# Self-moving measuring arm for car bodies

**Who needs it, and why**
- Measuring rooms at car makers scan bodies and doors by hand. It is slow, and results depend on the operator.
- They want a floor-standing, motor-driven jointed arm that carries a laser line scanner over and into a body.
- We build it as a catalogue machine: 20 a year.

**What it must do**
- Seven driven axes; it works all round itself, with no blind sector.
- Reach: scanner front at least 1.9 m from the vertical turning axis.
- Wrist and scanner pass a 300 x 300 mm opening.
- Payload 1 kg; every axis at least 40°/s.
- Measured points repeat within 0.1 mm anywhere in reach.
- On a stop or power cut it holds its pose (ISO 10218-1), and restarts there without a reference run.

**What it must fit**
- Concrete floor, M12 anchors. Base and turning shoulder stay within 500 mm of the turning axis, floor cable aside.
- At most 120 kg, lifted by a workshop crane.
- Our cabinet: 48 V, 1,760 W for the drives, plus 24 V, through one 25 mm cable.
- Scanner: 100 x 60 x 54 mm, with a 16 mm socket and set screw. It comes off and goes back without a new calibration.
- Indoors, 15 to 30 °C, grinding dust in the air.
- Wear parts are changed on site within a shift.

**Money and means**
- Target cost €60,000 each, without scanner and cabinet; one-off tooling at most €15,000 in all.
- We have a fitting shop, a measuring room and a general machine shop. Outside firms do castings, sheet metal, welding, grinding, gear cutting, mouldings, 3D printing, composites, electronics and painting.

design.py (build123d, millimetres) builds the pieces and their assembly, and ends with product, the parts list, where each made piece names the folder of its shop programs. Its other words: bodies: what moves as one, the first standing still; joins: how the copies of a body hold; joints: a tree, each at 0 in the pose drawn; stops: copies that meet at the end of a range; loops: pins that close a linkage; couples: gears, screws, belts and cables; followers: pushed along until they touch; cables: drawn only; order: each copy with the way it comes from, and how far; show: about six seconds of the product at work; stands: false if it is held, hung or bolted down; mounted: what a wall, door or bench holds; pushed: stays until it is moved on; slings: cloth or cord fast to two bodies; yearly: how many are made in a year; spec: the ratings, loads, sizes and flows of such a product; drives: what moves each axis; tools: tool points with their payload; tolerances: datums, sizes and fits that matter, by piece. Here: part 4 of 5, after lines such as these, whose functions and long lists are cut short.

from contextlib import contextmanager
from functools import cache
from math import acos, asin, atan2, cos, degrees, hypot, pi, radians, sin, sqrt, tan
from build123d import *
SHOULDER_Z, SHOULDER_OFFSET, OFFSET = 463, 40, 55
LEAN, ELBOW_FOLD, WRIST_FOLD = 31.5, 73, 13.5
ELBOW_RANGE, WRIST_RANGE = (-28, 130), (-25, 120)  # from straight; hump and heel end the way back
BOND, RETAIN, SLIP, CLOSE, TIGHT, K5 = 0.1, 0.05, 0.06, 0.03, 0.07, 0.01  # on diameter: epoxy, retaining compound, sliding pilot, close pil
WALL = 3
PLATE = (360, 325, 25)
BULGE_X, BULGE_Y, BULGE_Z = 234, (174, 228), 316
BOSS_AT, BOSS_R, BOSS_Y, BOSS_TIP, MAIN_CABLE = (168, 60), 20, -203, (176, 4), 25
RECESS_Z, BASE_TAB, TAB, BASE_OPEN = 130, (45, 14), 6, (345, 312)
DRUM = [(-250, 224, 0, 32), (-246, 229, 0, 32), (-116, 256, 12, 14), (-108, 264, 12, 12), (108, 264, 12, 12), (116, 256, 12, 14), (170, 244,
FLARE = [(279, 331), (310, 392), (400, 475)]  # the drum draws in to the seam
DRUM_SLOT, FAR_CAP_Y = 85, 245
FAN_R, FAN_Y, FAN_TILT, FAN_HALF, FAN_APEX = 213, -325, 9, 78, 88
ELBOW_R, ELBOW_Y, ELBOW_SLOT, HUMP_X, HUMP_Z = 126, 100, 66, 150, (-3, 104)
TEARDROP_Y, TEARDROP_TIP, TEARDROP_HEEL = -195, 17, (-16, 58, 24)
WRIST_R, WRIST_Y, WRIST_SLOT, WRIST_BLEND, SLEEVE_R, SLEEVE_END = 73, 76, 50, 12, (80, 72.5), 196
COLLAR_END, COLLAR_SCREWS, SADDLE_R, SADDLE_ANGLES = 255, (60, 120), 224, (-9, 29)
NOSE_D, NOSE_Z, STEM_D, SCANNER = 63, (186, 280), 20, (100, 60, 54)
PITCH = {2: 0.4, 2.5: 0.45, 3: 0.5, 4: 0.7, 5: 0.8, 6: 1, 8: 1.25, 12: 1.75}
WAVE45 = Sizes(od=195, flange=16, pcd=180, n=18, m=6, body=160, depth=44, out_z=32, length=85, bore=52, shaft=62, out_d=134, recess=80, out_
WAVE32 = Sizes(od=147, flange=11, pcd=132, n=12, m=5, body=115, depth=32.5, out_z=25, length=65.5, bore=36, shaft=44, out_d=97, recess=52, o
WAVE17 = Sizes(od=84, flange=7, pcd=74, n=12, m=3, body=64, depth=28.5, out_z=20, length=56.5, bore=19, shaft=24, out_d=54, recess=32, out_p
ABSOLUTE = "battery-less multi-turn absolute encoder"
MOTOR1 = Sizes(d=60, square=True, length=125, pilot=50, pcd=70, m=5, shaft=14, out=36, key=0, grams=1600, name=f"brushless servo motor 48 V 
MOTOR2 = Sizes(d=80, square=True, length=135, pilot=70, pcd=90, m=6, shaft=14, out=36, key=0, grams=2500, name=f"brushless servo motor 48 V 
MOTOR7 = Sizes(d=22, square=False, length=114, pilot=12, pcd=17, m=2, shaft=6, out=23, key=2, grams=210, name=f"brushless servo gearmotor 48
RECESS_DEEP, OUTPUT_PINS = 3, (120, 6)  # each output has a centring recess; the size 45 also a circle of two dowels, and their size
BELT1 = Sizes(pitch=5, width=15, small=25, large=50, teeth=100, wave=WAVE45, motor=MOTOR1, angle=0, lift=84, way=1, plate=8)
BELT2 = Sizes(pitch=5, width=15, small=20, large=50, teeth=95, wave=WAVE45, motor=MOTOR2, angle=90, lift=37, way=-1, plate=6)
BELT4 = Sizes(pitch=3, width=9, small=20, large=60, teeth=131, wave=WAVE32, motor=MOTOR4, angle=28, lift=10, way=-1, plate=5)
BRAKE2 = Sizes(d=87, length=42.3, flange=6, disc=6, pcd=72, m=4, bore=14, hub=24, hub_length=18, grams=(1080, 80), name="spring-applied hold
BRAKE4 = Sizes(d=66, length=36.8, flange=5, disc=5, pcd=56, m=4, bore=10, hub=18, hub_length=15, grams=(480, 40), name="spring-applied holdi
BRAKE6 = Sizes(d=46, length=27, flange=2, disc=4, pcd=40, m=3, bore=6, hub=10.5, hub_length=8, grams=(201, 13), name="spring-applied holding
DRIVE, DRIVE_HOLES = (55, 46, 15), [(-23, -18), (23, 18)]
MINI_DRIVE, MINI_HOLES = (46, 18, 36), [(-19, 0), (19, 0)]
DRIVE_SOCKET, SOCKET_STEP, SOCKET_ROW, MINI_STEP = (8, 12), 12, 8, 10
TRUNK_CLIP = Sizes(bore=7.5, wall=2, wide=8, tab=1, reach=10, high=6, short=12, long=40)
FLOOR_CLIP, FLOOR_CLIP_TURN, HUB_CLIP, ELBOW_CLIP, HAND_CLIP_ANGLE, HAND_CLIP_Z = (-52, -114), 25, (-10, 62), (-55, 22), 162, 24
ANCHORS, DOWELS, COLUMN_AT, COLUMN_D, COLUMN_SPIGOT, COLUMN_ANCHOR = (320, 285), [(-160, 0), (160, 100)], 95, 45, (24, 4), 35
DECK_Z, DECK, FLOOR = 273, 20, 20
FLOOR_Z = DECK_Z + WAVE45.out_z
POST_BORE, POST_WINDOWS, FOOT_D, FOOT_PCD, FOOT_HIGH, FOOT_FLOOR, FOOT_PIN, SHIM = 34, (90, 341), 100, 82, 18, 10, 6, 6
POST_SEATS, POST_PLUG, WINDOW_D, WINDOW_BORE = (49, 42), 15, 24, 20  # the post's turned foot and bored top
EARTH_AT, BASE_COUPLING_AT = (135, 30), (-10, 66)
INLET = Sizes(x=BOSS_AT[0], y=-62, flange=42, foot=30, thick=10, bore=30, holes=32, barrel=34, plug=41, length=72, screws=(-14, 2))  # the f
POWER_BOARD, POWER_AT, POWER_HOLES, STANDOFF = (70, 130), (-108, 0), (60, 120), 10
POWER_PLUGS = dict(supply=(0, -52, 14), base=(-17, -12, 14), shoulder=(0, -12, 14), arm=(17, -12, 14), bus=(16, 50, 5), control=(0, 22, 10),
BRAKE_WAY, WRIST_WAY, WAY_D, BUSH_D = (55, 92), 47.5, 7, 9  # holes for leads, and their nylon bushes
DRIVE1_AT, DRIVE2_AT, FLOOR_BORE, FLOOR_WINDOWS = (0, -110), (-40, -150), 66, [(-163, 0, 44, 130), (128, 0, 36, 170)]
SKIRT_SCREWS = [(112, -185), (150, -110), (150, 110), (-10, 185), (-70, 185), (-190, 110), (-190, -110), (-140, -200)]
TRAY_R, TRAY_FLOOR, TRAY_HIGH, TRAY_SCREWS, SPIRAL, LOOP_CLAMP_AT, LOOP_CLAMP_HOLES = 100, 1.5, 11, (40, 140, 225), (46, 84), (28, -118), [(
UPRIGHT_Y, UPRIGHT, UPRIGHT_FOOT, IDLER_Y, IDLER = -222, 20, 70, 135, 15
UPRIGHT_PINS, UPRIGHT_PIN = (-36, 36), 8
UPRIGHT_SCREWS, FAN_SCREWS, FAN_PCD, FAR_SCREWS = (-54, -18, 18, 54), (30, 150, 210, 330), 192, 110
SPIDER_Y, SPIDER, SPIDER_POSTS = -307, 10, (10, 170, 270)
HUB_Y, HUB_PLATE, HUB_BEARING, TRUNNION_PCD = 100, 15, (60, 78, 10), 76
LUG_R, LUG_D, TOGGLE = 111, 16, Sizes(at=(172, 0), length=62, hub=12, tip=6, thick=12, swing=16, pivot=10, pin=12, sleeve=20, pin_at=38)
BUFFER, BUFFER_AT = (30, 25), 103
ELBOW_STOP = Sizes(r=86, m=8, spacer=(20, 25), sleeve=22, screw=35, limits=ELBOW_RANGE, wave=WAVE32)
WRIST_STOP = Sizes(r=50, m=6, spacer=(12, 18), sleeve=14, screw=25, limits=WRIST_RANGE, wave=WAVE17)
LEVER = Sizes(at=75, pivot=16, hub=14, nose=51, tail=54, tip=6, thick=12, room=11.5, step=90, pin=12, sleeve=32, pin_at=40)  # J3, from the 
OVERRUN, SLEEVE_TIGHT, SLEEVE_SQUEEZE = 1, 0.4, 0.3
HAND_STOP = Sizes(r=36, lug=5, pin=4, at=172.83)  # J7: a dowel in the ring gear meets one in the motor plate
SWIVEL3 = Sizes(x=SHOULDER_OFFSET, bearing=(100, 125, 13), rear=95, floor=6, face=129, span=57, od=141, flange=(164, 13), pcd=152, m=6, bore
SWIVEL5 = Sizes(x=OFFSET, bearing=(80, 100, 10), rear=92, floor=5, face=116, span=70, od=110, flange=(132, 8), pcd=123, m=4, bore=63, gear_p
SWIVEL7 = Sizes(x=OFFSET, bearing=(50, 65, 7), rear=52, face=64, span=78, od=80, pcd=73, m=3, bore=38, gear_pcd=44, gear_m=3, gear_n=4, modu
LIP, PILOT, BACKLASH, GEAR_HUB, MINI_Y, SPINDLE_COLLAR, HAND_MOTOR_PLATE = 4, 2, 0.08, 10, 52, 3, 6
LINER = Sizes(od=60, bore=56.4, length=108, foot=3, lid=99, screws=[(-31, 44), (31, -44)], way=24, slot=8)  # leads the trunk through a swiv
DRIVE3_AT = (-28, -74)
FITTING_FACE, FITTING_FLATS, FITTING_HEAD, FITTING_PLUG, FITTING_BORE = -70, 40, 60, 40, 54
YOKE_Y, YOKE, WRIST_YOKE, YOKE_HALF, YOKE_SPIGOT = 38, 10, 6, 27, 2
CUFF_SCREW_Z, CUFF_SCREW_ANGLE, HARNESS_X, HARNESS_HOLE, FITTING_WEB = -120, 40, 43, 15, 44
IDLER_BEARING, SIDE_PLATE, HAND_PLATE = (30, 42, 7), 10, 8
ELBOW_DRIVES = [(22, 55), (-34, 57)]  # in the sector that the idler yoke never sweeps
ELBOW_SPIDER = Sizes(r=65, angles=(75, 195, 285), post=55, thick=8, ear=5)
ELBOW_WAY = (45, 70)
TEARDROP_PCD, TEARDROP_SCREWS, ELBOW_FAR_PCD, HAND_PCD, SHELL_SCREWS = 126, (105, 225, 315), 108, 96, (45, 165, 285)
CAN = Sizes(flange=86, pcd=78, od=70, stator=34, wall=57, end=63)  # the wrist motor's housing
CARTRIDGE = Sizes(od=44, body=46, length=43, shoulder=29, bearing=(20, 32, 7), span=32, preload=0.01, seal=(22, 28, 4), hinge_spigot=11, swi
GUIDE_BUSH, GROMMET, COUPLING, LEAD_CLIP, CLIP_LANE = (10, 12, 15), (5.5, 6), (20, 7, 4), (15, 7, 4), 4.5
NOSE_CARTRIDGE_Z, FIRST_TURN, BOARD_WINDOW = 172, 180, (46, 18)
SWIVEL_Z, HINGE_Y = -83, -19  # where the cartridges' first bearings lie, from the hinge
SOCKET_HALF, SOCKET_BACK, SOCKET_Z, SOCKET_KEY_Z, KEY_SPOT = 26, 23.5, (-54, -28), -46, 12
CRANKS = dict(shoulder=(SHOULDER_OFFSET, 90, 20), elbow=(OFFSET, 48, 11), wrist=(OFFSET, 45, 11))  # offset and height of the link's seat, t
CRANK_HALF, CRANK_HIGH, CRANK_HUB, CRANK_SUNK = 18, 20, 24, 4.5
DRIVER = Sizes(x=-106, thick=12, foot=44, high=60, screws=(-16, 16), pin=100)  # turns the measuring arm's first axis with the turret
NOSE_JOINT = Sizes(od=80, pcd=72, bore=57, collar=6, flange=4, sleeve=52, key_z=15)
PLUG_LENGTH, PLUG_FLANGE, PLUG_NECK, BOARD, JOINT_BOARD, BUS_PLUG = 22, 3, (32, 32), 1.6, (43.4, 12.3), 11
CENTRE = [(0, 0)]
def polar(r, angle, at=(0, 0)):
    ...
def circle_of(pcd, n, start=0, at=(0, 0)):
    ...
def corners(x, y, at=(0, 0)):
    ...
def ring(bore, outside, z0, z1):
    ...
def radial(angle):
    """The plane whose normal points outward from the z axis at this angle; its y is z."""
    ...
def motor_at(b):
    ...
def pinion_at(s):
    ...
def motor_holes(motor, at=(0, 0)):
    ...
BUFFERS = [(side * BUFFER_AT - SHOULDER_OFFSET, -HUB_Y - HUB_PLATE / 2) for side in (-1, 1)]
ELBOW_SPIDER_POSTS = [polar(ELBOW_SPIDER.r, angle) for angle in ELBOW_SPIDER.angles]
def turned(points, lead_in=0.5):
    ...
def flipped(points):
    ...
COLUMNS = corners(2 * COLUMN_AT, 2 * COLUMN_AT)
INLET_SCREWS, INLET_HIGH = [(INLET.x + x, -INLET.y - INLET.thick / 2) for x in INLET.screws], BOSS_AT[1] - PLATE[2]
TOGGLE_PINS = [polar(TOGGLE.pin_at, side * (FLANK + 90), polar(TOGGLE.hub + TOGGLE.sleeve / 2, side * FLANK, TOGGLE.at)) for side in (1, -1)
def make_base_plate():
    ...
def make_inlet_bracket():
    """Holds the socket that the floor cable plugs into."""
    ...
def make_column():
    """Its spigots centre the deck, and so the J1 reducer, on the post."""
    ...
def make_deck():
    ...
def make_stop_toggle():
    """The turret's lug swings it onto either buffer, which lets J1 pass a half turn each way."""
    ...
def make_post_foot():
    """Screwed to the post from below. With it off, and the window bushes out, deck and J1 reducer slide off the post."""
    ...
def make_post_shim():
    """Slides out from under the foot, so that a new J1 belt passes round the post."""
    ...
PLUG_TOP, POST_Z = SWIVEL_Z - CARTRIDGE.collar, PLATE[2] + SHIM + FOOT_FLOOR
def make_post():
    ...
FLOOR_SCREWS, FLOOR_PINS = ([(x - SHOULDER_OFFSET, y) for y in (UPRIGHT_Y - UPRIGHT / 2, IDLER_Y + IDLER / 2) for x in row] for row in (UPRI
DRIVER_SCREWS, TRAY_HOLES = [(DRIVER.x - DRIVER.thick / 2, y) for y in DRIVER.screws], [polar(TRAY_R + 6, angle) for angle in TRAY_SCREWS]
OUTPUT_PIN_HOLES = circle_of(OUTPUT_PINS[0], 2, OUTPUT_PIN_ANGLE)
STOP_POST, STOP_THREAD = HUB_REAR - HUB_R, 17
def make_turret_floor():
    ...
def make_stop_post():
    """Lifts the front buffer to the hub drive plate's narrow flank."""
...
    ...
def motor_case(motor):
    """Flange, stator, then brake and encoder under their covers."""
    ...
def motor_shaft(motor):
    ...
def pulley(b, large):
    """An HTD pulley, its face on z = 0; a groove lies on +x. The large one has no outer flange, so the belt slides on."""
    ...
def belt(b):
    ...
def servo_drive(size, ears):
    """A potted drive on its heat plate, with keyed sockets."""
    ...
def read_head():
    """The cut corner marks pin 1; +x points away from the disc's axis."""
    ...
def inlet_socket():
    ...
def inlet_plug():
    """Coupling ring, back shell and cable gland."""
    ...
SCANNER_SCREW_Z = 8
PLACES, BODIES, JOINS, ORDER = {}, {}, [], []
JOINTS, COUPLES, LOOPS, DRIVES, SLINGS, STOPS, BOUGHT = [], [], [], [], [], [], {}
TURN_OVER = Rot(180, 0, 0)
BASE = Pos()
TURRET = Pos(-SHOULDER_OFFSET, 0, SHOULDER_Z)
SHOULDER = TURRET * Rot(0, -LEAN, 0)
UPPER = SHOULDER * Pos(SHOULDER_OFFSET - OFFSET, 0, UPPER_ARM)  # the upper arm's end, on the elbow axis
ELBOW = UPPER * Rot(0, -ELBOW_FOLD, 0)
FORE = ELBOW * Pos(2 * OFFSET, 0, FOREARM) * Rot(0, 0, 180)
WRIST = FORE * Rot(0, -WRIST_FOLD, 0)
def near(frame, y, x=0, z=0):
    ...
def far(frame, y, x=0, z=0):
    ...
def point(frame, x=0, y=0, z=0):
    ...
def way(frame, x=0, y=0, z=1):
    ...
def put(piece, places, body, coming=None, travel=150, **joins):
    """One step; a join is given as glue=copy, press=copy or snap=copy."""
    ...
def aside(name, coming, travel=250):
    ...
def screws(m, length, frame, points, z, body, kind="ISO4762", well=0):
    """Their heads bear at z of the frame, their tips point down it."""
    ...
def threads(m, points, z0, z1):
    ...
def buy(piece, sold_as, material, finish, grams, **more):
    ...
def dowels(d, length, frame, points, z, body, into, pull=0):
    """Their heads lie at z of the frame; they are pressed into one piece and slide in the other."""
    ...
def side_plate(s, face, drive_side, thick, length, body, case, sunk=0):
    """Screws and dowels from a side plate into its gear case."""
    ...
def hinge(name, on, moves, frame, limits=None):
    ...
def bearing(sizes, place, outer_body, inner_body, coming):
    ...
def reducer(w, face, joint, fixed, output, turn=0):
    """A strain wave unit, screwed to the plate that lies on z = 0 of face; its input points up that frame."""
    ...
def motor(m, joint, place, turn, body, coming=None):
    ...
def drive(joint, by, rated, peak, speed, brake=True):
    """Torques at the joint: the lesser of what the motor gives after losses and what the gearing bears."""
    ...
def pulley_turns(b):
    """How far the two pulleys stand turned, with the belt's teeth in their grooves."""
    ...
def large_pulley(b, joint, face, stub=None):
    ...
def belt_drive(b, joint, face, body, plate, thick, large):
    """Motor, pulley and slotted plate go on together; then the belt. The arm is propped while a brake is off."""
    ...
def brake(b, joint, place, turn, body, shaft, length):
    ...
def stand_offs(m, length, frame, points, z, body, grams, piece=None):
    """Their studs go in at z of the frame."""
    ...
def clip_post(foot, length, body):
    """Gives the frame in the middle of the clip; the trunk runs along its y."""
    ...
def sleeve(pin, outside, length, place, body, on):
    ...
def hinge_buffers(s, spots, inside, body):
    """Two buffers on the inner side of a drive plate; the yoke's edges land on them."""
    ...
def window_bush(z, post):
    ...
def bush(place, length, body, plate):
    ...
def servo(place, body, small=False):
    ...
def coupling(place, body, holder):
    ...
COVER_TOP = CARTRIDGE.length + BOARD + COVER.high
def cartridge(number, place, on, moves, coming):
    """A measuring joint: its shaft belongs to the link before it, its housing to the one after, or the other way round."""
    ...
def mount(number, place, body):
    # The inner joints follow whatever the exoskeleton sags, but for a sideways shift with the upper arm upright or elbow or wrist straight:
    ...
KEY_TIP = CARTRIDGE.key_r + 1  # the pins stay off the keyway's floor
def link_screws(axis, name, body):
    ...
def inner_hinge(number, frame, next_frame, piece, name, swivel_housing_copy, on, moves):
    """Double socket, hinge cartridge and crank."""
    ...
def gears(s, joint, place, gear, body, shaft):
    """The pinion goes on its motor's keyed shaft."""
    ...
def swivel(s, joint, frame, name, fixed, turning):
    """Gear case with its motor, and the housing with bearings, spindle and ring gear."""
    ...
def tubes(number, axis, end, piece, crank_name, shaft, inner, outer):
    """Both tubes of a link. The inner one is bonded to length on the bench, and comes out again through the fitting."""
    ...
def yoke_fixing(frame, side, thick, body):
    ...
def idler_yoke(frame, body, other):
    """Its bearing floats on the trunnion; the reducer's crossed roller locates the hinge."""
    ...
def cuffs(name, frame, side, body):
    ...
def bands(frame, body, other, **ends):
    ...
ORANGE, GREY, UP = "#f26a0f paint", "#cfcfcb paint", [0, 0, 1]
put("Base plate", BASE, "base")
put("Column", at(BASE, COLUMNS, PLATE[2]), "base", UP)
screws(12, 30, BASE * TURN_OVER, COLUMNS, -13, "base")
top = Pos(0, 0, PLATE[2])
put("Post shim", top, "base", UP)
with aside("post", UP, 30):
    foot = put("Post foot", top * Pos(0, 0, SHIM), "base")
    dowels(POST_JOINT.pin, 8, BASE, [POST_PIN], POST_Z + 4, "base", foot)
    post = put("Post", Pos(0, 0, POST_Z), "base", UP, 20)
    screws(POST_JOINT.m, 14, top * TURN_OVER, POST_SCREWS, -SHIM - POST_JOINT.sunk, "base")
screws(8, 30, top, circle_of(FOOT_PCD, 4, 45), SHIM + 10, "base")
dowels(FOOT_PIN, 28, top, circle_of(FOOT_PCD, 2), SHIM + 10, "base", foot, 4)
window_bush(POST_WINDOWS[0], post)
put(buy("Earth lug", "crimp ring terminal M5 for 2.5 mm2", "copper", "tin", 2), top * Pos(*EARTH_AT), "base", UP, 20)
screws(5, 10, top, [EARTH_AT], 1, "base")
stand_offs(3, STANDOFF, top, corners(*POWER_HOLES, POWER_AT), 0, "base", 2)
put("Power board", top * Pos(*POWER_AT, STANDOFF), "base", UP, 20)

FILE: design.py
screws(3, 6, top, corners(*POWER_HOLES, POWER_AT), STANDOFF + BOARD, "base")
servo(top * Pos(*DRIVE1_AT), "base")
coupling(top * Pos(*BASE_COUPLING_AT), "base", "Base plate-1")
inlet, INLET_NAME = near(BASE, INLET.y, INLET.x, BOSS_AT[1]), "circular hybrid connector, 3 poles of 40 A and 16 signal poles, shielded and keyed"
inlet_thread = {"d": INLET.barrel, "pitch": 1.5, "from": [0, 0, 19], "to": [0, 0, 8]}
put("Inlet bracket", inlet * Pos(0, 0, -INLET.thick), "base", UP, 20)
screws(5, 20, BASE * TURN_OVER, INLET_SCREWS, -13, "base")
put(buy("Inlet socket", f"{INLET_NAME}, flange socket", "aluminium", "dark grey paint", 70, threads=[{"male": True, **inlet_thread, "to": [0, 0, 4]}]), inlet, "base", way(inlet), 20)
screws(3, 10, inlet, corners(INLET.holes, INLET.holes), 3, "base")
put(buy("Inlet plug", f"{INLET_NAME}, cable plug with gland", "aluminium", "dark grey paint", 150, threads=[{"male": False, **inlet_thread}]), inlet, "base", way(inlet), 20)
face1 = Pos(0, 0, DECK_Z) * TURN_OVER
with aside("deck", UP, 320):
    deck = put("Deck", Pos(0, 0, DECK_Z - DECK), "base")
    sleeves = [sleeve(TOGGLE.pin, TOGGLE.sleeve, TOGGLE.thick, Pos(*spot, DECK_Z), "base", dowels(TOGGLE.pin, 30, BASE, [spot], DECK_Z + TOGGLE.thick, "base", deck)) for spot in TOGGLE_PINS]
    pivot = Pos(*TOGGLE.at, DECK_Z)
    toggle = put("Stop toggle", pivot * Pos(0, 0, 0.1), "toggle", UP, 30)
    put(buy("Shoulder screw", f"shoulder screw ISO 7379 {TOGGLE.pivot} x {TOGGLE.thick}, M8", "alloy steel", "blackened steel", 22, threads=[{**threads(8, CENTRE, 0, -13)[0], "male": True}]), pivot, "base", UP, 30)
    reducer(WAVE45, face1, "J1", "base", "turret", pulley_turns(BELT1)[0])
    drive("J1", belt_drive(BELT1, "J1", face1, "base", "Base motor plate", DECK, large_pulley(BELT1, "J1", face1)[0]), 240, 700, 45)
screws(12, 40, BASE, COLUMNS, DECK_Z, "base")
JOINTS.append({"name": "toggle", "type": "hinge", "on": "base", "moves": "toggle", "at": point(pivot, z=TOGGLE.thick / 2), "axis": UP, "range": [-TOGGLE.swing, TOGGLE.swing], "holds_by": "load"})
STOPS.extend({"joint": "toggle", "at": side * TOGGLE.swing, "between": [toggle, name]} for side, name in zip((-1, 1), sleeves))

# ---- Turret and shoulder
face2, hub_inside = near(TURRET, UPRIGHT_Y), far(SHOULDER, -HUB_Y)
on_floor, under_floor = Pos(0, 0, FLOOR_Z + FLOOR), Pos(0, 0, FLOOR_Z) * TURN_OVER
dowels(OUTPUT_PINS[1], 20, BASE, OUTPUT_PIN_HOLES[1:], FLOOR_Z + 12, "turret", "Reducer 45 output-1")
with aside("turret", UP):
    floor = put("Turret floor", Pos(0, 0, FLOOR_Z), "turret")
    dowels(LUG_D, 50, on_floor, [(-LUG_R, 0)], 0, "turret", floor)
    dowels(OUTPUT_PINS[1], 20, under_floor, [(x, -y) for x, y in OUTPUT_PIN_HOLES[:1]], 8, "turret", floor)
    dowels(UPRIGHT_PIN, 24, on_floor, FLOOR_PINS, 12, "turret", floor)
    servo(on_floor * Pos(*DRIVE2_AT), "turret")
    put("Harness tray", on_floor, "turret", UP, 30)
    screws(3, 8, on_floor, TRAY_HOLES, WALL, "turret")
    put(buy("Loop clamp", "flat cable clamp 12 x 9.5", "PA6", "black plastic", 4), on_floor * Pos(*LOOP_CLAMP_AT), "turret", UP, 30)
    screws(3, 20, on_floor * Pos(*LOOP_CLAMP_AT), LOOP_CLAMP_HOLES, 14, "turret")
    floor_clip = clip_post(on_floor * Pos(*FLOOR_CLIP) * Rot(0, 0, FLOOR_CLIP_TURN), TRUNK_CLIP.long, "turret")
    bracket = put("Driver bracket", on_floor * Pos(DRIVER.x, 0, 0) * radial(180).location, "turret", UP, 30)
    screws(5, 30, under_floor, DRIVER_SCREWS, 0, "turret")
    put("Stop post", on_floor * Pos(*BUFFERS[0]), "turret", UP, 30)
    screws(8, 35, under_floor, [(BUFFERS[0][0], -BUFFERS[0][1])], 0, "turret")
    buy("Buffer", f"polyurethane buffer {BUFFER[0]} x {BUFFER[1]} on a steel plate, stud M8", "TPU", "#b5541c plastic", 35, threads=[{**threads(8, CENTRE, 0, -14)[0], "male": True}])
    buffers = [put("Buffer", on_floor * Pos(*spot, high), "turret", UP, 30) for spot, high in zip(BUFFERS, (STOP_POST, 0))]
    with aside("shoulder drive", UP, 50):
        bush(face2 * Pos(-BRAKE_WAY[0], BRAKE_WAY[1], 0), UPRIGHT, "turret", put("Drive upright", face2, "turret"))
        wave2 = reducer(WAVE45, face2, "J2", "turret", "shoulder", pulley_turns(BELT2)[0])
        PLACES["Reducer 45 output"][-1] = far(SHOULDER, UPRIGHT_Y)
        put("Torque ring", hub_inside * Pos(0, 0, -HUB_PLATE - TORQUE_RING), "shoulder", [0, 1, 0])
        put("Hub drive plate", near(SHOULDER, -HUB_Y), "shoulder", [0, 1, 0])
        screws(8, 100, hub_inside, circle_of(WAVE45.out_pcd, WAVE45.out_n), 0, "shoulder")
        hub_clip = clip_post(far(SHOULDER, -HUB_Y, *HUB_CLIP) * Rot(0, 0, 180), TRUNK_CLIP.short, "shoulder")
        wheel2, stub2 = large_pulley(BELT2, "J2", face2, "Brake stub")
    put("Idler upright", far(TURRET, IDLER_Y), "turret", UP)
    screws(8, 35, under_floor, [(x, -y) for x, y in FLOOR_SCREWS], 0, "turret")
screws(8, 20, BASE, circle_of(WAVE45.out_pcd, WAVE45.out_n), FLOOR_Z + FLOOR - 10, "turret")
hinge("J1", "base", "turret", Pos(0, 0, DECK_Z + 15), (-180, 180))
hinge("J2", "turret", "shoulder", far(TURRET, UPRIGHT_Y + 15), (LEAN - 90, LEAN + 90))
STOPS.extend({"joint": "J2", "at": LEAN + side * (90 + OVERRUN), "between": ["Hub drive plate-1", name]} for side, name in zip((-1, 1), buffers))
window_bush(POST_WINDOWS[1], post)
bung = put("Post plug", Pos(0, 0, SHOULDER_Z + PLUG_TOP), "base", UP, 40, glue=post)
pin, housing = cartridge(1, Pos(0, 0, SHOULDER_Z + SWIVEL_Z) * Rot(0, 0, FIRST_TURN), "base", "inner 1", UP)
JOINS.append([pin, bung, "glue"])
hinge("inner 1", "base", "inner 1", Pos(0, 0, SHOULDER_Z + SWIVEL_Z + CARTRIDGE.span / 2))
driver = on_floor * radial(180).location * Pos(0, DRIVER.high)
dowels(CARTRIDGE.key, DRIVER.pin, driver, CENTRE, KEY_TIP + DRIVER.pin, "turret", bracket)  # long and springy, it leads the joint without bending the post
LOOPS.append({"between": ["inner 1", "turret"], "type": "slot", "at": point(driver, z=KEY_TIP + 2), "axis": way(driver), "along": UP})
inner_hinge(2, TURRET, SHOULDER, "Shoulder socket", "shoulder", housing, "inner 1", "inner 2")
by, shaft, _ = swivel(SWIVEL3, "J3", SHOULDER, "Upper arm", "shoulder", "upper arm")
drive("J3", by, 130, 200, 60)
side_plate(SWIVEL3, near(SHOULDER, -HUB_Y), True, HUB_PLATE, 30, "shoulder", "Upper arm gear case")
drive("J2", belt_drive(BELT2, "J2", face2, "turret", "Shoulder motor plate", UPRIGHT, wheel2), 400, 880, 45)
spider, posts = near(TURRET, SPIDER_Y), [polar(FAN_PCD / 2, a) for a in SPIDER_POSTS]
SPIDER_POST = UPRIGHT_Y - UPRIGHT - SPIDER_Y
stand_offs(5, SPIDER_POST, spider, posts, -SPIDER_POST, "turret", 26)
put("Brake spider", spider, "turret", [0, -1, 0])
screws(5, 20, spider, posts, SPIDER, "turret")
brake(BRAKE2, "J2", spider * Pos(0, 0, SPIDER), pulley_turns(BELT2)[0], "turret", stub2, 50)
with aside("hub idler", way(SHOULDER)):
    plate = put("Hub idler plate", far(SHOULDER, HUB_Y), "shoulder")
    rings = bearing(HUB_BEARING, far(SHOULDER, HUB_Y + HUB_PLATE - HUB_BEARING[2]), "shoulder", "turret", [0, 1, 0])
side_plate(SWIVEL3, far(SHOULDER, HUB_Y), False, HUB_PLATE, 30, "shoulder", "Upper arm gear case")
put("Shoulder trunnion", far(TURRET, HUB_Y + HUB_PLATE - HUB_BEARING[2]), "turret", [0, 1, 0], 60)
JOINS.append([rings[0], plate, "glue"])
screws(6, 20, far(TURRET, IDLER_Y + IDLER), circle_of(TRUNNION_PCD, 4, 45), 7, "turret")
put("Collar", SHOULDER, "shoulder", way(SHOULDER))
for side in COLLAR_SCREWS:
    screws(4, 10, SHOULDER * Pos(SWIVEL3.x, 0, 0) * radial(side).location, [(0, SWIVEL3.face + SWIVEL3.span / 2)], SWIVEL3.od / 2 + 3.5, "shoulder")

# ---- Upper arm and elbow
housing = tubes(3, SHOULDER * Pos(SWIVEL3.x, 0, 0), UPPER, "Inner upper tube", "shoulder", shaft, "inner 2", "upper arm")
inner_hinge(4, UPPER, ELBOW, "Hinge socket", "elbow", housing, "upper arm", "inner 4")
face4 = near(ELBOW, -SWIVEL5.half)
with aside("elbow drive", way(ELBOW, 0, -1, 0), 100):
    bush(face4 * Pos(*ELBOW_WAY), SIDE_PLATE, "elbow", put("Elbow drive plate", face4, "elbow"))
    reducer(WAVE32, face4, "J4", "elbow", "upper arm", pulley_turns(BELT4)[0])
    PLACES["Reducer 32 output"][-1] = far(UPPER, -SWIVEL5.half)
    put("Elbow yoke", far(UPPER, -YOKE_Y - YOKE), "upper arm", way(ELBOW, 0, 1, 0))
    screws(5, 12, far(UPPER, -YOKE_Y), circle_of(WAVE32.out_pcd, WAVE32.out_n), -5.2, "upper arm")
    for limit, side, name in zip(ELBOW_RANGE, (-1, 1), hinge_buffers(ELBOW_STOP, ELBOW_STOPS, far(ELBOW, -SWIVEL5.half), "elbow")):
        STOPS.append({"joint": "J4", "at": limit + side * OVERRUN - ELBOW_FOLD, "between": ["Elbow yoke-1", name]})
    wheel4, stub4 = large_pulley(BELT4, "J4", face4, "Elbow brake stub")
    drive("J4", belt_drive(BELT4, "J4", face4, "elbow", "Elbow motor plate", SIDE_PLATE, wheel4), 137, 300, 60)
    stand_offs(4, ELBOW_SPIDER.post, face4, ELBOW_SPIDER_POSTS, SIDE_PLATE, "elbow", 17)
    spider = face4 * Pos(0, 0, SIDE_PLATE + ELBOW_SPIDER.post)
    put("Elbow brake spider", spider, "elbow", way(face4))
    screws(4, 16, spider, ELBOW_SPIDER_POSTS, ELBOW_SPIDER.thick, "elbow")
    brake(BRAKE4, "J4", spider * Pos(0, 0, ELBOW_SPIDER.thick), pulley_turns(BELT4)[0], "elbow", stub4, 45)
yoke_fixing(UPPER, -1, YOKE, "upper arm")
idler_yoke(UPPER, "upper arm", "elbow")
hinge("J4", "upper arm", "elbow", near(UPPER, -SWIVEL5.half + 12), (ELBOW_RANGE[0] - ELBOW_FOLD, ELBOW_RANGE[1] - ELBOW_FOLD))
by, shaft, elbow_clip = swivel(SWIVEL5, "J5", ELBOW, "Forearm", "elbow", "forearm")
drive("J5", by, 20, 40, 90)
side_plate(SWIVEL5, face4, True, SIDE_PLATE, 20, "elbow", "Forearm gear case")
with aside("elbow idler", way(ELBOW, 0, 1, 0), 100):
    plate = put("Elbow idler plate", far(ELBOW, SWIVEL5.half), "elbow")
    put("Elbow trunnion", far(ELBOW, YOKE_Y + YOKE - IDLER_BEARING[2]), "elbow", way(ELBOW, 0, -1, 0), press=plate)
    for spot in ELBOW_DRIVES:
        servo(near(ELBOW, SWIVEL5.half, *spot), "elbow")
side_plate(SWIVEL5, far(ELBOW, SWIVEL5.half), False, SIDE_PLATE, 20, "elbow", "Forearm gear case")

# ---- Forearm and wrist
housing = tubes(5, ELBOW * Pos(OFFSET, 0, 0), FORE, "Inner forearm tube", "elbow", shaft, "inner 4", "forearm")
inner_hinge(6, FORE, WRIST, "Hinge socket", "wrist", housing, "forearm", "inner 6")
face6 = near(WRIST, -SWIVEL7.half)
can, outward = face6 * Pos(0, 0, HAND_PLATE), way(face6)
with aside("wrist drive", outward, 100):
    bush(face6 * Pos(0, WRIST_WAY, 0), HAND_PLATE, "hand", put("Wrist drive plate", face6, "hand"))
    reducer(WAVE17, face6, "J6", "hand", "forearm")
    PLACES["Reducer 17 output"][-1] = far(FORE, -SWIVEL7.half)
    put("Wrist yoke", far(FORE, -YOKE_Y - WRIST_YOKE), "forearm", way(face6, z=-1))
    screws(3, 8, far(FORE, -YOKE_Y), circle_of(WAVE17.out_pcd, WAVE17.out_n), -3.2, "forearm")
    for limit, side, name in zip(WRIST_RANGE, (-1, 1), hinge_buffers(WRIST_STOP, WRIST_STOPS, far(WRIST, -SWIVEL7.half), "hand")):
        STOPS.append({"joint": "J6", "at": limit + side * OVERRUN - WRIST_FOLD, "between": ["Wrist yoke-1", name]})
    hub6 = put("Wrist rotor hub", can * Pos(0, 0, ROTOR_Z), "J6 input", outward)
    screws(3, 30, can, circle_of(WAVE17.in_pcd, 6), ROTOR_Z + ROTOR_HUB, "J6 input")
    sold_as = "frameless brushless motor kit 48 V 80 W, 0.5 N m, 1500 rpm, 60 across, stack 10, with Hall sensors"
    rotor = put(buy("J6 rotor", sold_as, "steel", "bright steel", 54), can * Pos(0, 0, STACK_Z - 0.5), "J6 input", outward, glue=hub6)
    with aside("wrist motor", outward, 100):
        cup = put("Wrist motor housing", can, "hand")
        stator = put(buy("J6 stator", sold_as, "copper", "copper", 140), can * Pos(0, 0, CAN.stator), "hand", way(face6, z=-1), glue=cup)
    screws(3, 10, can, circle_of(CAN.pcd, 4, 15), 4, "hand")
    coil = brake(BRAKE6, "J6", can * Pos(0, 0, CAN.end), 0, "hand", hub6, 35)
    buy("Encoder magnet", "encoder magnet 6 x 3, NdFeB N35SH, diametrically magnetised", "NdFeB", "nickel", 0.6)
    put("Encoder magnet", can * Pos(0, 0, ROTOR_Z + STUB6_END), "J6 input", outward, 20, glue=hub6)
    put(buy("J6 encoder", f"on-axis magnetic module 5 V, 14 bit, {ABSOLUTE}", "plastic", "black plastic", 6), can * Pos(0, 0, CAN.end + BRAKE6.length), "hand", outward, 20, glue=coil)
drive("J6", [stator, rotor], 24, 54, 90)
yoke_fixing(FORE, -1, WRIST_YOKE, "forearm")
idler_yoke(FORE, "forearm", "hand")
hinge("J6", "forearm", "hand", near(FORE, -SWIVEL7.half + 10), (WRIST_RANGE[0] - WRIST_FOLD, WRIST_RANGE[1] - WRIST_FOLD))

# ---- Hand
s, axis7 = SWIVEL7, WRIST * Pos(OFFSET, 0, 0)
up, down, front = way(axis7), way(axis7, z=-1), SWIVEL7.face + SWIVEL7.span
with aside("J7 swivel", up):
    housing = put("Hand housing", axis7 * Pos(0, 0, s.face), "hand")
    rear = bearing(s.bearing, axis7 * Pos(0, 0, s.face + LIP), "hand", "nose", up)
    put("Hand spacer", axis7 * Pos(0, 0, s.face + LIP + s.bearing[2]), "hand", up)
    fore = bearing(s.bearing, axis7 * Pos(0, 0, front + PILOT - s.bearing[2]), "hand", "nose", up)
    shaft = put("Hand spindle", axis7 * Pos(0, 0, s.face + LIP), "nose", down)
    JOINS.extend(join for outer, inner in (rear, fore) for join in ([outer, housing, "glue"], [inner, shaft, "glue"]))
    put("Hand bulkhead", axis7 * Pos(0, 0, s.rear), "hand", down)
    screws(3, 20, axis7 * TURN_OVER, circle_of(s.pcd, 6), -s.rear, "hand")
    for side in (1, -1):
        servo(axis7 * Pos(0, side * MINI_Y, s.face), "hand", True)
    hand_clip = clip_post(axis7 * radial(HAND_CLIP_ANGLE).location * Pos(0, s.face + HAND_CLIP_Z, s.od / 2) * Rot(0, 0, 180), TRUNK_CLIP.short, "hand")
    with aside("hand motor plate", up, 150):
        plate = put("Hand motor plate", axis7 * Pos(0, 0, front), "hand")
        pin = dowels(HAND_STOP.pin, 10, axis7, [(-HAND_STOP.r, 0)], front + 11, "hand", plate)
    screws(3, 10, axis7, circle_of(s.pcd, 6, 30), front + HAND_MOTOR_PLATE - 3.2, "hand")
    flange = axis7 * Pos(*pinion_at(s), front)
    by = motor(s.motor, "J7", flange, 180 + 180 / s.pinion, "hand", down)
    screws(2, 10, flange, motor_holes(s.motor), HAND_MOTOR_PLATE, "hand")
    gears(s, "J7", flange * Pos(0, 0, HAND_GEAR_Z - 1 - front), "Hand", "hand", by[1])
    with aside("hand ring gear", up, 150):
        wheel = put("Hand ring gear", axis7 * Pos(0, 0, HAND_GEAR_Z), "nose")
        lug = dowels(HAND_STOP.lug, 14, axis7, [(HAND_STOP.r, 0)], HAND_GEAR_Z + s.width - 1, "nose", wheel)
    screws(3, 20, axis7, circle_of(s.gear_pcd, s.gear_n, 45), HAND_GEAR_Z + s.width - 6, "nose")
hinge("J7", "hand", "nose", axis7 * Pos(0, 0, s.face + s.span / 2), (-170, 170))
STOPS.extend({"joint": "J7", "at": side * HAND_STOP.at, "between": [lug, pin]} for side in (1, -1))
drive("J7", by, 2, 5, 120)
side_plate(s, face6, True, HAND_PLATE, 12, "hand", "Hand bulkhead", 4.2)
with aside("wrist idler", way(WRIST, 0, 1, 0), 100):
    plate = put("Wrist idler plate", far(WRIST, s.half), "hand")
    put("Wrist trunnion", far(WRIST, YOKE_Y + YOKE - IDLER_BEARING[2]), "hand", way(WRIST, 0, -1, 0), press=plate)
side_plate(s, far(WRIST, s.half), False, HAND_PLATE, 12, "hand", "Hand bulkhead", 4.2)
with aside("inner link 7", up):
    link = put("Hand link", axis7 * Pos(0, 0, CRANKS["wrist"][1]), "inner 6")
    pin, housing = cartridge(7, axis7 * Pos(0, 0, NOSE_CARTRIDGE_Z), "inner 6", "nose", up)
link_screws(axis7, "wrist", "inner 6")
JOINS.append([pin, link, "glue"])
LOOPS.append({"between": ["inner 6", "nose"], "at": point(axis7, z=NOSE_CARTRIDGE_Z + CARTRIDGE.span / 2), "axis": up})
mount(7, axis7 * Pos(0, 0, HAND_GEAR_Z + s.width), "nose")
SOCKET_SEAT, CONNECTOR = NOSE_Z[1] - SHANK - 1, "shielded spring-contact probe connector, 6 poles, 24 V 1 A"
with aside("nose collar", up, 60):
    collar = put("Nose collar", axis7 * Pos(0, 0, NOSE_COLLAR_Z), "nose")
    dowels(CARTRIDGE.key, 6, axis7 * radial(0).location, [(0, NOSE_COLLAR_Z + NOSE_JOINT.key_z)], KEY_TIP + 6, "nose", collar)
    dowels(STEM_PIN, 8, axis7, [NOSE_JOINT_PIN], NOSE_Z[0] + 3, "nose", collar)
JOINS.append([collar, housing, "glue"])
NOSE_COUPLING = (0, 18, SOCKET_SEAT - NOSE_WEB)
with aside("nose", up):
    nose = put("Nose", axis7 * Pos(0, 0, NOSE_Z[0]), "nose")
    dowels(STEM_PIN, 8, axis7, [STEM_PIN_AT], NOSE_Z[1] + 2, "nose", nose)
    put(buy("Probe socket", f"{CONNECTOR}, socket", "plastic", "black plastic", 3), axis7 * Pos(0, 0, SOCKET_SEAT), "nose", up, 30, glue=nose)
    coupling(axis7 * Pos(*NOSE_COUPLING) * TURN_OVER, "nose", nose)
screws(3, 10, axis7, NOSE_JOINT_SCREWS, NOSE_Z[0] + NOSE_JOINT.flange, "nose")

# ---- Shells, covers and caps
for half, sign in (("front", -1), ("rear", 1)):
    put(f"Skirt {half}", BASE, "turret")
    ORDER[-1]["path"] = [[0, 0, 5], [sign * 400, 0, 0]]  # its pads are lifted over the base's rim
    screws(5, 16, BASE, [p for p in SKIRT_SCREWS if (p[0] + SHOULDER_OFFSET) * sign > 0], FLARE[0][1] + WALL, "turret", well=50)
put("Cheek near", BASE, "turret", [0, -1, 0], 300)
cover = put("Fan cover", TURRET, "turret", [0, -1, 0])
screws(5, 20, near(TURRET, DRUM[0][0]), [polar(FAN_PCD / 2, a) for a in FAN_SCREWS], WALL, "turret")
put("Shoulder cap", near(TURRET, FAN_Y), "turret", [0, -1, 0], snap=cover)
cover = put("Cheek far", BASE, "turret", [0, 1, 0], 300)

screws(5, 16, far(TURRET, IDLER_Y + IDLER), circle_of(FAR_SCREWS, 3, 90), 5, "turret", well=FAR_CAP_Y - IDLER_Y)
put("Shoulder flat cap", far(TURRET, FAR_CAP_Y), "turret", [0, 1, 0], snap=cover)
bands(TURRET, "shoulder", "turret", Shoulder_band_front=("Skirt front", "Collar"), Shoulder_band_rear=("Skirt rear", "Collar"))

cuffs("Upper", UPPER, 1, "upper arm")
put("Elbow shell near", ELBOW, "elbow", way(face4))
cover = put("Teardrop cover", ELBOW, "elbow", way(face4))
screws(3, 25, near(ELBOW, -ELBOW_Y), [polar(TEARDROP_PCD / 2, a) for a in TEARDROP_SCREWS], WALL, "elbow")
put("Elbow cap", near(ELBOW, TEARDROP_Y), "elbow", way(face4), snap=cover)
cover = put("Elbow shell far", ELBOW, "elbow", way(face4, z=-1))
screws(4, 25, far(ELBOW, ELBOW_Y), flipped([polar(ELBOW_FAR_PCD / 2, a) for a in SHELL_SCREWS]), 0, "elbow")
put("Elbow flat cap", far(ELBOW, ELBOW_Y), "elbow", way(face4, z=-1), snap=cover)
bands(ELBOW, "elbow", "upper arm", Elbow_band_outer=("Elbow shell near", "Upper cuff outer"))
bands(ELBOW, "upper arm", "elbow", Elbow_band_inner=("Elbow shell near", "Upper cuff inner"))

cuffs("Forearm", FORE, -1, "forearm")
for half, cap_name, side, spots in (("far", "Wrist cap", near(WRIST, -WRIST_Y), list), ("near", "Wrist flat cap", far(WRIST, WRIST_Y), flipped)):
    cover = put(f"Hand shell {half}", WRIST, "hand", way(side))
    screws(3, 10, side, spots([polar(HAND_PCD / 2, a) for a in SHELL_SCREWS]), 0, "hand")
    put(cap_name, side, "hand", way(side), snap=cover)
JOINS.append([put("Sleeve end", axis7 * Pos(0, 0, SLEEVE_END), "hand", up, snap=cover), "Hand shell far-1", "snap"])
bands(WRIST, "hand", "forearm", Wrist_band_inner=("Hand shell near", "Forearm cuff inner"), Wrist_band_outer=("Hand shell near", "Forearm cuff outer"))
with aside("scanner", up, 40):
    stem, seat7 = put("Stem", axis7 * Pos(0, 0, NOSE_Z[1]), "nose"), axis7 * Pos(0, 0, NOSE_Z[1] + STEM_LENGTH)
    put(buy("Probe plug", f"{CONNECTOR}, plug", "plastic", "black plastic", 2), axis7 * Pos(0, 0, SOCKET_SEAT + PROBE_FACE), "nose", down, 20, glue=stem)
    side_thread = {"male": False, "d": 5, "pitch": PITCH[5], "from": [0, -SCANNER[1] / 2, SCANNER_SCREW_Z], "to": [0, -STEM_SPIGOT[0] / 2, SCANNER_SCREW_Z]}
    put(buy("Scanner", "laser line scanner 24 V 8 W, 16 mm socket with a set screw", "aluminium", "#e2e2de paint", 420, threads=[side_thread]), seat7, "nose", up, 20)
    screws(5, 20, seat7 * radial(270).location, [(0, SCANNER_SCREW_Z)], flat_at(STEM_SPIGOT[0]) + 20, "nose", "ISO4026")
screws(5, 20, axis7 * radial(NOSE_SCREW_ANGLE).location, [(0, NOSE_Z[1] + z) for z in NOSE_SCREWS], flat_at(STEM_D) + 20, "nose", "ISO4026")
for half, sign in (("near", -1), ("far", 1)):  # they come off with the robot standing, for fuses, belt and floor bolts
    put(f"Base shell {half}", BASE, "base", [0, sign, 0], 300)
    screws(5, 16, radial(180).location, [(-sign * BASE_TAB[0], BASE_TAB[1])], PLATE[0] / 2 + TAB, "base")
    screws(5, 12, Plane.YZ.location, [(sign * COLUMN_AT, RECESS_Z)], COLUMN_AT + COLUMN_D / 2 + 4, "base", well=BULGE_X - COLUMN_AT)

# Supply, from the controller's cabinet through the main cable and its connector in the base to the power board:
#   48 V 40 A drive bus on 6 mm2; the cabinet's chopper takes the braking energy. It is fused on the board for three branches:
#     base, 15 A on 1.5 mm2: J1, 10 A;   shoulder, 20 A on 2.5 mm2: J2, 18 A;   arm, 15 A on 1.5 mm2 to its very end: J3 to J7, 15 A all at once;
#   24 V 5 A for logic and brakes, fused in the cabinet, on 0.75 mm2 as far as the power board; an earth core on the base plate; CANopen; two channels of safe torque off;
#   6.5 V 0.5 A for the measuring joints, from the power board's converter; each joint board makes its own 5 V from it;
#   24 V 1 A and data for the scanner, fused in the cabinet, in shielded leads that are coupled in the base, at each hinge and in the nose.
#   The stop button is on the cabinet: it opens both channels, which cuts the drives and lets the brakes fall in.
# Three flat leads (shoulder, arm, control) climb the post and wind on the tray to drive 2, whose spare poles pass the arm's branch on.
# From there one torsion-rated trunk (2 x 1.5, 2 x 0.34 and 4 x 0.14 mm2) goes from drive to drive. Its 7 x 11 plugs pass each way
# before the split bushes go in, and the 7 x 4 plugs of bus and scanner pass the 10 mm ways before the split grommets do. A motor cable holds phases, encoder and brake leads.
#   J1 motor (1.5 mm2), brake, encoder: servo drive 1, on the base plate     J2 motor (2.5 mm2), encoder: servo drive 2, on the turret floor
#   J3 motor (0.75 mm2), brake, encoder: servo drive 3, on the gear case      J4 motor (0.75 mm2), encoder: servo drive 4, in the elbow
#   J5 motor (0.25 mm2), brake, encoder: servo drive 5, in the elbow          J2 and J4 brakes: drives 2 and 4, by leads of their own
#   J6 stator, brake, encoder: small drive 2, by three leads                  J7 motor, brake, encoder: small drive 1
#   Read heads 1 to 14: their joint boards, on the measuring bus (6.5 V, two grounds, RS-485, trigger)
# Every encoder is absolute, so no axis needs homing.
CABLES = []


def cable(d, *runs, bend=4, finish="black rubber"):
    """Laid from corner to corner with bends of so many diameters; a run is a body, its frame and the corners in it."""
    bodies, spots = zip(*[(body, Vector(point(frame, *p))) for body, frame, *points in runs for p in points])
    legs = [b - a for a, b in zip(spots, spots[1:])]
    needs = [0] + [bend * d * tan(radians(a.get_angle(b)) / 2) for a, b in zip(legs, legs[1:])] + [0]
    fits = [min(1, leg.length / (a + b + 0.01)) for leg, a, b in zip(legs, needs, needs[1:])]
    cuts = [need * min(a, b) for need, a, b in zip(needs, [1] + fits, fits + [1])]
    through = []
    for k, leg in enumerate(legs):
        ends = [(bodies[k], cuts[k]), (bodies[k + 1], leg.length - cuts[k + 1])]
        for body, far_along in ends if ends[1][1] - ends[0][1] > d / 2 else ends[k == len(legs) - 1:][:1]:
            spot = spots[k] + leg.normalized() * far_along
            if not through or (spot - Vector(through[-1][1])).length > d / 2 or far_along == leg.length and k == len(legs) - 1:
                through.append([body, [round(v, 2) for v in spot], [round(v, 4) for v in leg.normalized()]])
    CABLES.append({"d": d, "finish": finish, "through": through})


def plug_at(name, rise=0):
    x, y, high = POWER_PLUGS[name]
    return POWER_AT[0] + x, POWER_AT[1] + y, PLATE[2] + STANDOFF + BOARD + high + rise


def socket_of(centre, column, row):
    """Column -1, 0 or 1 and row -1 or 1 of a servo drive's sockets."""
    return centre[0] + column * SOCKET_STEP, centre[1] + row * SOCKET_ROW


def on_drive1(column, row, rise=0):
    return *socket_of(DRIVE1_AT, column, row), PLATE[2] + DRIVE[2] + rise


def on_drive2(column, row, rise=0):
    return *socket_of(DRIVE2_AT, column, row), FLOOR_Z + FLOOR + DRIVE[2] + rise


def on_drive3(column, row, rise=0):
    return *socket_of((SWIVEL3.x + DRIVE3_AT[0], DRIVE3_AT[1]), column, row), SWIVEL3.rear - DRIVE[2] - rise


def on_elbow_drive(number, column, row, rise=0):
    x, z = socket_of(ELBOW_DRIVES[number - 4], column, row)
    return x, SWIVEL5.half - DRIVE[2] - rise, z


def on_hand_drive(side, column, rise=0):
    return OFFSET + column * MINI_STEP, side * MINI_Y, SWIVEL7.face + MINI_DRIVE[2] + rise


def up_the_post(x, y, z=0):
    """In at the lower window and up the bore."""
    return (-44, y, POST_WINDOWS[0] + z), (-22, y, POST_WINDOWS[0] + z), (x, y, POST_WINDOWS[0] + z), (x, y, POST_WINDOWS[0] + 40)


def along_link(body, end, *angles):
    """From the liner's mouth to the fitting's bush; the waves between the tubes take up the swivel's twist."""
    waves = [(*polar(HARNESS_X, angle, (OFFSET, 0)), 72 * k - 612) for k, angle in enumerate(angles)]
    return body, end, *waves, (OFFSET - HARNESS_X, 0, FITTING_FACE + 23)


TRUNK, BUS, PROBE_LEAD = TRUNK_CLIP.bore, 2.5, 3
LYING, INLET_Z, INLET_BACK, PLUG_END = MAIN_CABLE / 2 + 0.1, BOSS_AT[1], INLET.y + 16, INLET.y - INLET.length
cable(MAIN_CABLE, ("base", BASE, (820, -420, LYING), (560, -470, LYING), (330, -462, LYING), (228, -345, LYING), (BOSS_AT[0], -236, INLET_Z), (BOSS_AT[0], BOSS_Y, INLET_Z), (INLET.x, PLUG_END, INLET_Z)), bend=12)
cable(12, ("base", BASE, (INLET.x - 3, INLET_BACK, INLET_Z - 4), (INLET.x - 3, 4, INLET_Z - 8), (60, -56, INLET_Z - 8), (-20, -58, 66), plug_at("supply", 62), plug_at("supply")))
cable(6, ("base", BASE, (INLET.x + 7, INLET_BACK, INLET_Z - 3), (INLET.x + 7, 48, 48), (40, 56, 56), (-50, 40, 70), plug_at("control", 34), plug_at("control")))
cable(3, ("base", BASE, (INLET.x + 3, INLET_BACK, INLET_Z - 11), (INLET.x + 3, -34, INLET_Z - 12), (EARTH_AT[0], -4, PLATE[2] + 2.8), (EARTH_AT[0], EARTH_AT[1] - 10, PLATE[2] + 2.8)), finish="green rubber")
cable(4, ("base", BASE, plug_at("base_control"), plug_at("base_control", 112), (-56, -50, 160), on_drive1(0, 1, 100), on_drive1(0, 1)))
cable(6, ("base", BASE, plug_at("base"), plug_at("base", 86), (-60, -56, 138), on_drive1(-1, 1, 80), on_drive1(-1, 1)))
cable(8, ("base", BASE, on_drive1(1, 1), on_drive1(1, 1, 50), (62, -52, 95), (105, -15, 95), (motor_at(BELT1)[0] - MOTOR1.d / 2, -15, 95)))
for d, name, over, y, out, column, rise in ((4.2, "shoulder", 22, -7, -3.8, -1, 50), (3.5, "arm", 0, -2.9, 0.3, 0, 38), (2.5, "arm_control", 0, 0, 3.6, 1, 26)):  # flat leads
    coil = [(*polar(SPIRAL[0] + 3 + out + (SPIRAL[1] - SPIRAL[0]) * k / 26, 210 + 30 * k), FLOOR_Z + FLOOR + 7) for k in range(1, 27)]
    x, low = LOOP_CLAMP_AT[0] - out, FLOOR_Z + FLOOR + 6
    cable(d, ("base", BASE, plug_at(name), (*plug_at(name)[:2], POST_WINDOWS[0] + over), *up_the_post(4, y), (4, y, POST_WINDOWS[1] - 26), (4, y, POST_WINDOWS[1]), (-22, y, POST_WINDOWS[1]), (-51 - out, y, POST_WINDOWS[1]), (-44 - out, -34 - out / 2, POST_WINDOWS[1] - 7)),
          ("turret", BASE, *coil, (x, coil[-1][1], low), (x, LOOP_CLAMP_AT[1] - 5, low), (x, -170 + out, low + 6), (x - 14, -174 + out, low + rise), on_drive2(column, -1, rise), on_drive2(column, -1)), bend=20)
cable(9, ("turret", BASE, on_drive2(0, 1), on_drive2(0, 1, 40)), ("turret", TURRET, (-84, -160, -62), (-112, -186, 60), (-85, -196, 148), (-MOTOR2.d / 2, -196, 148)))
cable(3, ("turret", BASE, on_drive2(-1, 1), on_drive2(-1, 1, 14)), ("turret", TURRET, (-50, -150, -104), (-118, -196, -40), (-112, -204, 70), (-BRAKE_WAY[0], -205, BRAKE_WAY[1]), (-BRAKE_WAY[0], -290, BRAKE_WAY[1]), (-38, -340, 52), (-25.7, -340, 35.2)))
cable(TRUNK, ("turret", BASE, on_drive2(1, 1), on_drive2(1, 1, TRUNK_CLIP.long + TRUNK_CLIP.high - DRIVE[2])), ("turret", floor_clip, (0, 38, 0)),
      ("shoulder", SHOULDER, (-66, -76, -6)), ("shoulder", hub_clip, (0, 39, 0)), ("shoulder", SHOULDER, on_drive3(-1, -1)))
cable(7, ("shoulder", SHOULDER, on_drive3(1, -1), on_drive3(1, -1, 44), (-48, -60, 26), (-48, 58, 26), (-10, 62, -40), (46, 62, -40)))
cable(TRUNK, ("shoulder", SHOULDER, on_drive3(-1, 1), on_drive3(-1, 1, 30), (-34, -52, 46), (-26, -6, 46), (SWIVEL3.x - LINER.way, 0, 52), (SWIVEL3.x - LINER.way, 0, 215)), along_link("upper arm", UPPER, 180, 240, 180, 120, 180, 240, 180),
      ("upper arm", UPPER, (-56, -10, -44)), ("elbow", ELBOW, (-30, -22, 62)), ("elbow", elbow_clip, (0, 34, 0), (0, -12, 0)), ("elbow", ELBOW, on_elbow_drive(4, -1, -1)))
cable(TRUNK, ("elbow", ELBOW, on_elbow_drive(5, -1, 1), on_elbow_drive(5, -1, 1, 26), on_elbow_drive(4, -1, 1, 26), on_elbow_drive(4, -1, 1)))
cable(5, ("elbow", ELBOW, on_elbow_drive(5, 1, -1), on_elbow_drive(5, 1, -1, 18), (6, 42, 37), (40, 42, 34), (65, 44, 28)))
cable(6.5, ("elbow", ELBOW, on_elbow_drive(4, 1, -1), on_elbow_drive(4, 1, -1, 33), (80, 23, 47), (98, 10, 51.5)))
cable(3, ("elbow", ELBOW, on_elbow_drive(4, 0, 1), on_elbow_drive(4, 0, 1, 14), (18, 10, 76), (22, -40, 76), (ELBOW_WAY[0], -56, ELBOW_WAY[1]), (ELBOW_WAY[0], -140, ELBOW_WAY[1]), (26, -168, 40), (17.8, -168, 27.8)))
cable(TRUNK, ("elbow", ELBOW, on_elbow_drive(4, 1, 1), (OFFSET - LINER.way, 0, 63), (OFFSET - LINER.way, 0, 215)), along_link("forearm", FORE, 0, 70, 140, 210, 270, 230, 180),
      ("forearm", FORE, (-38, 0, -40), (-50, 8, 0)), ("hand", WRIST, (-8, 16, 36)), ("hand", hand_clip, (0, 18, 0), (0, -36, 0)), ("hand", WRIST, on_hand_drive(1, -1, 24), on_hand_drive(1, -1)))
cable(TRUNK, ("hand", WRIST, on_hand_drive(1, 0), on_hand_drive(1, 0, 36), (2, 30, 136), (2, -30, 136), on_hand_drive(-1, 0, 36), on_hand_drive(-1, 0)))
cable(4, ("hand", WRIST, on_hand_drive(1, 1), on_hand_drive(1, 1, 16), (102, 32, 116), (110, 30, 80), (110, MOTOR7.d / 2, 80)))
for d, start, high, (u, v), fall, deep, r in ((3, -2.5, 122, (0, -1.5), (6, -33), 29, CAN.od / 2 - 2), (2, 0.5, 113, (-1.6, 1.4), (8, -41), CAN.end + 18, BRAKE6.d / 2), (2, 3, 117, (1.6, 1.4), (12, -38), CAN.end + BRAKE6.length + 4, 14)):  # J6: stator, brake, encoder
    x, y = OFFSET - MINI_STEP, -SWIVEL7.half - HAND_PLATE - deep
    cable(d, ("hand", WRIST, (x, -MINI_Y - 1.5 * start, 100), (x, -MINI_Y - 1.5 * start, high), (*fall, high), (u, fall[1], WRIST_WAY + v), (u, -84, WRIST_WAY + v), (u, y, 46 if d > 2 else 40), (u, y, r)))

# The measuring bus and the scanner's lead run up each swivel's shaft. At a hinge they are clamped on its axis, and bow across to the crank's grommet.
TOP, SIDE, NOSE_TOP = SWIVEL_Z + COVER_TOP, HINGE_Y + COVER_TOP + 1.5, NOSE_CARTRIDGE_Z + COVER_TOP
hubs = [("inner 1", TURRET, SHOULDER, "shoulder", [(-32, 42), (-12, 72)]), ("upper arm", UPPER, ELBOW, "elbow", [(40, -22), (66, 2)]), ("forearm", FORE, WRIST, "wrist", [(-4, 42), (22, 42), (38, 16)])]
x, y, low = *BASE_COUPLING_AT, PLATE[2] + COUPLING[2] / 2
BUS_LANE, PROBE_LANE, BOW = -PROBE_LEAD / 2, BUS / 2, SIDE + PROBE_LEAD / 2  # the two leads lie side by side
cable(PROBE_LEAD, ("base", BASE, (INLET.x + 12, INLET_BACK, INLET_Z - 3), (INLET.x + 14, y, 46), (60, y, low), (x + COUPLING[0] / 2, y, low)), finish="grey rubber")
bus = [("base", BASE, plug_at("bus"), plug_at("bus", 52), *up_the_post(-1.6, 3, 3), (-1.6, 3, 335), (-1, BUS_LANE, 352), (0, BUS_LANE, 362))]
probe = [("base", BASE, (x - COUPLING[0] / 2, y, low), (-62, y, low), (-62, 50, 87), (-62, 3, 87), *up_the_post(1.6, 3, -3), (1.6, 3, 335), (1, PROBE_LANE, 352), (0, PROBE_LANE, 362))]
for number, (body, frame, after, name, bow) in zip((2, 4, 6), hubs):
    (offset, seat_z, _), moves, over = CRANKS[name], f"inner {number}", SOCKET_Z[1] - 1
    entry = seat_z - CRANK_HIGH / 2
    cable(BUS, *bus, (body, frame, (offset, BUS_LANE, TOP + 8), (offset, -BUS_PLUG, TOP + 8)), finish="grey rubber")
    cable(BUS, (body, frame, (offset + 2, BUS_PLUG, over), (offset + 2, SIDE + 2, over), (offset - 6, SIDE + 2, 0), (BUS_PLUG + 3, SIDE + 1, 0)), finish="grey rubber")
    cable(PROBE_LEAD, *probe, (body, frame, (offset, PROBE_LANE, over + 2), (offset - 2, SIDE, over + 1), (offset - 12, SIDE, -46), (CLIP_LANE, SIDE, -46), (CLIP_LANE, SIDE, -COUPLING[0] - 8)), finish="grey rubber")
    bus, probe = ([(body, frame, *start, (x, SIDE, LEAD_CLIP[1] / 2), (x, BOW + lane, 16)),
                   (moves, after, *[(u, BOW + lane, z) for u, z in bow], (offset, BOW + lane, entry + lane), (offset, lane, entry + lane), (offset, lane, entry + 30), (offset + 2 * lane, lane, 450 if number < 6 else 120))]
                  for x, lane, start in ((-CLIP_LANE, BUS_LANE, [(-BUS_PLUG - 3, SIDE + 1, 0), (-26, SIDE, 0), (-26, SIDE, -20), (-CLIP_LANE, SIDE, -20)]), (CLIP_LANE, PROBE_LANE, [(CLIP_LANE, SIDE, -8)])))
x, y, z = NOSE_COUPLING[0] + COUPLING[0] / 2, NOSE_COUPLING[1], NOSE_COUPLING[2] - COUPLING[2] / 2
coil = [(*polar(23, 135 + 60 * k), NOSE_TOP + 11 + 1.5 * k) for k in range(11)]  # slack to take the nose off
cable(BUS, *bus, ("nose", axis7, (0, BUS_LANE, NOSE_TOP + 8), (0, -BUS_PLUG, NOSE_TOP + 8)), finish="grey rubber")
cable(PROBE_LEAD, *probe, ("nose", axis7, (0, PROBE_LANE, NOSE_TOP + 11), *coil, (x + 8, y, z), (x, y, z)), finish="grey rubber")
cable(PROBE_LEAD, ("nose", axis7, (-x, y, z), (-x - 7, y - 5, z), (-13, 0, z - 14), (0, 0, z - 14), (0, 0, SOCKET_SEAT - PROBE_SOCKET[1])), finish="grey rubber")
cable(PROBE_LEAD, ("nose", axis7, (0, 0, SOCKET_SEAT + PROBE_FACE + 12), (0, 0, NOSE_Z[1] + STEM_LENGTH + STEM_SPIGOT[1] + 2)), finish="grey rubber")


def placed(piece, shape):
    return [place * shape for place in PLACES[piece]]


if __name__ == "__main__":
    assembly = Compound(children=[
        *placed("Base plate", make_base_plate()),  # Base plate
        *placed("Column", make_column()),  # Column
        *placed("Post shim", make_post_shim()),  # Post shim
        *placed("Post foot", make_post_foot()),  # Post foot
        *placed("Dowel 6x28", dowel(FOOT_PIN, 28, 4)),  # Dowel 6x28
        *placed("Post", make_post()),  # Post
        *placed("Window bush", flared_bush(WINDOW_D, WINDOW_BORE, 10, 2)),  # Window bush
        *placed("Earth lug", earth_lug()),  # Earth lug
        *placed("Stand-off M3", hexagon(5.5, STANDOFF, 3, 6)),  # Stand-off M3
        *placed("Power board", make_power_board()),  # Power board
        *placed("Servo drive", servo_drive(DRIVE, DRIVE_HOLES)),  # Servo drive
        *placed("Lead coupling", lead_coupling()),  # Lead coupling
        *placed("Inlet bracket", make_inlet_bracket()),  # Inlet bracket
        *placed("Inlet socket", inlet_socket()),  # Inlet socket
        *placed("Inlet plug", inlet_plug()),  # Inlet plug
        *placed("Deck", make_deck()),  # Deck
        *placed("Dowel 12x30", dowel(12, 30)),  # Dowel 12x30
        *placed("Stop sleeve 20", stop_sleeve(TOGGLE.pin, TOGGLE.sleeve, TOGGLE.thick)),  # Stop sleeve 20
        *placed("Stop toggle", make_stop_toggle()),  # Stop toggle
        *placed("Shoulder screw", shoulder_screw()),  # Shoulder screw
        *placed("Reducer 45 housing", wave_housing(WAVE45)),  # Reducer 45 housing
        *placed("Reducer 45 output", wave_output(WAVE45)),  # Reducer 45 output
        *placed("Reducer 45 input", wave_input(WAVE45)),  # Reducer 45 input
        *placed("Pulley 5M 50", pulley(BELT1, True)),  # Pulley 5M 50
        *placed("Spacer 56", turned(ring(6.4, 12, 0, 56), 0)),  # Spacer 56
        *placed("J1 motor", motor_case(MOTOR1)),  # J1 motor
        *placed("J1 motor shaft", motor_shaft(MOTOR1)),  # J1 motor shaft
        *placed("Pulley 5M 25", pulley(BELT1, False)),  # Pulley 5M 25
        *placed("Base motor plate", make_base_motor_plate()),  # Base motor plate
        *placed("J1 belt", belt(BELT1)),  # J1 belt
        *placed("Turret floor", make_turret_floor()),  # Turret floor
        *placed("Dowel 16x50", dowel(16, 50)),  # Dowel 16x50
        *placed("Dowel 6x20", dowel(6, 20)),  # Dowel 6x20
        *placed("Dowel 8x24", dowel(8, 24)),  # Dowel 8x24
        *placed("Harness tray", make_harness_tray()),  # Harness tray
        *placed("Loop clamp", loop_clamp()),  # Loop clamp
        *placed("Stand-off M3x40", hexagon(5.5, TRUNK_CLIP.long, 3, 6)),  # Stand-off M3x40
        *placed("Stand-off M3x12", hexagon(5.5, TRUNK_CLIP.short, 3, 6)),  # Stand-off M3x12
        *placed("Trunk clip", trunk_clip()),  # Trunk clip
        *placed("Driver bracket", make_driver_bracket()),  # Driver bracket
        *placed("Stop post", make_stop_post()),  # Stop post
        *placed("Buffer", buffer()),  # Buffer
        *placed("Drive upright", make_drive_upright()),  # Drive upright
        *placed("Cable bush 20", turned(ring(WAY_D, BUSH_D - BOND, 0, 20), 0)),  # Cable bush 20
        *placed("Torque ring", make_torque_ring()),  # Torque ring

        *placed("Hub drive plate", make_hub_drive_plate()),  # Hub drive plate
        *placed("Brake stub", make_brake_stub()),  # Brake stub
        *placed("Idler upright", make_idler_upright()),  # Idler upright
        *placed("Post plug", make_post_plug()),  # Post plug
        *placed("Swivel shaft", make_swivel_shaft()),  # Swivel shaft
        *placed("Bearing 20x32 outer ring", bearing_ring(CARTRIDGE.bearing, True)),  # Bearing 20x32 outer ring
        *placed("Bearing 20x32 inner ring", bearing_ring(CARTRIDGE.bearing, False)),  # Bearing 20x32 inner ring
        *placed("Cartridge inner spacer", make_cartridge_inner_spacer()),  # Cartridge inner spacer
        *placed("Cartridge outer spacer", make_cartridge_outer_spacer()),  # Cartridge outer spacer
        *placed("Preload nut", lock_nut()),  # Preload nut
        *placed("Grating disc", turned(ring(CARTRIDGE.disc[0] + 0.04, CARTRIDGE.disc[1], 0, 1.5), 0)),  # Grating disc
        *placed("Cartridge housing", make_cartridge_housing()),  # Cartridge housing
        *placed("Cartridge seal", shaft_seal()),  # Cartridge seal
        *placed("Dowel 2x6", dowel(2, 6)),  # Dowel 2x6
        *placed("Joint board", make_joint_board()),  # Joint board
        *placed("Read head", read_head()),  # Read head
        *placed("Swivel cover", make_swivel_cover()),  # Swivel cover
        *placed("Guide bush", turned(ring(*GUIDE_BUSH[:2], -GUIDE_BUSH[2], 0), 0)),  # Guide bush
        *placed("Lead grommet", grommet()),  # Lead grommet
        *placed("Hinge cover", make_hinge_cover()),  # Hinge cover
        *placed("Lead clip", lead_clip()),  # Lead clip
        *placed("Tapping screw", tapping_screw()),  # Tapping screw
        *placed("Dowel 4x100", dowel(4, 100)),  # Dowel 4x100
        *placed("Shoulder socket", make_shoulder_socket()),  # Shoulder socket
        *placed("Dowel 4x6", dowel(4, 6)),  # Dowel 4x6
        *placed("Hinge shaft", make_hinge_shaft()),  # Hinge shaft
        *placed("Shoulder crank", make_shoulder_crank()),  # Shoulder crank
        *placed("Upper arm gear case", make_upper_arm_gear_case()),  # Upper arm gear case
        *placed("Dowel 16x32", dowel(LEVER.pivot, 32, 8)),  # Dowel 16x32
        *placed("Stop lever", make_stop_lever()),  # Stop lever
        *placed("Lever washer", turned(ring(8.4, 24, 0, 2), 0)),  # Lever washer
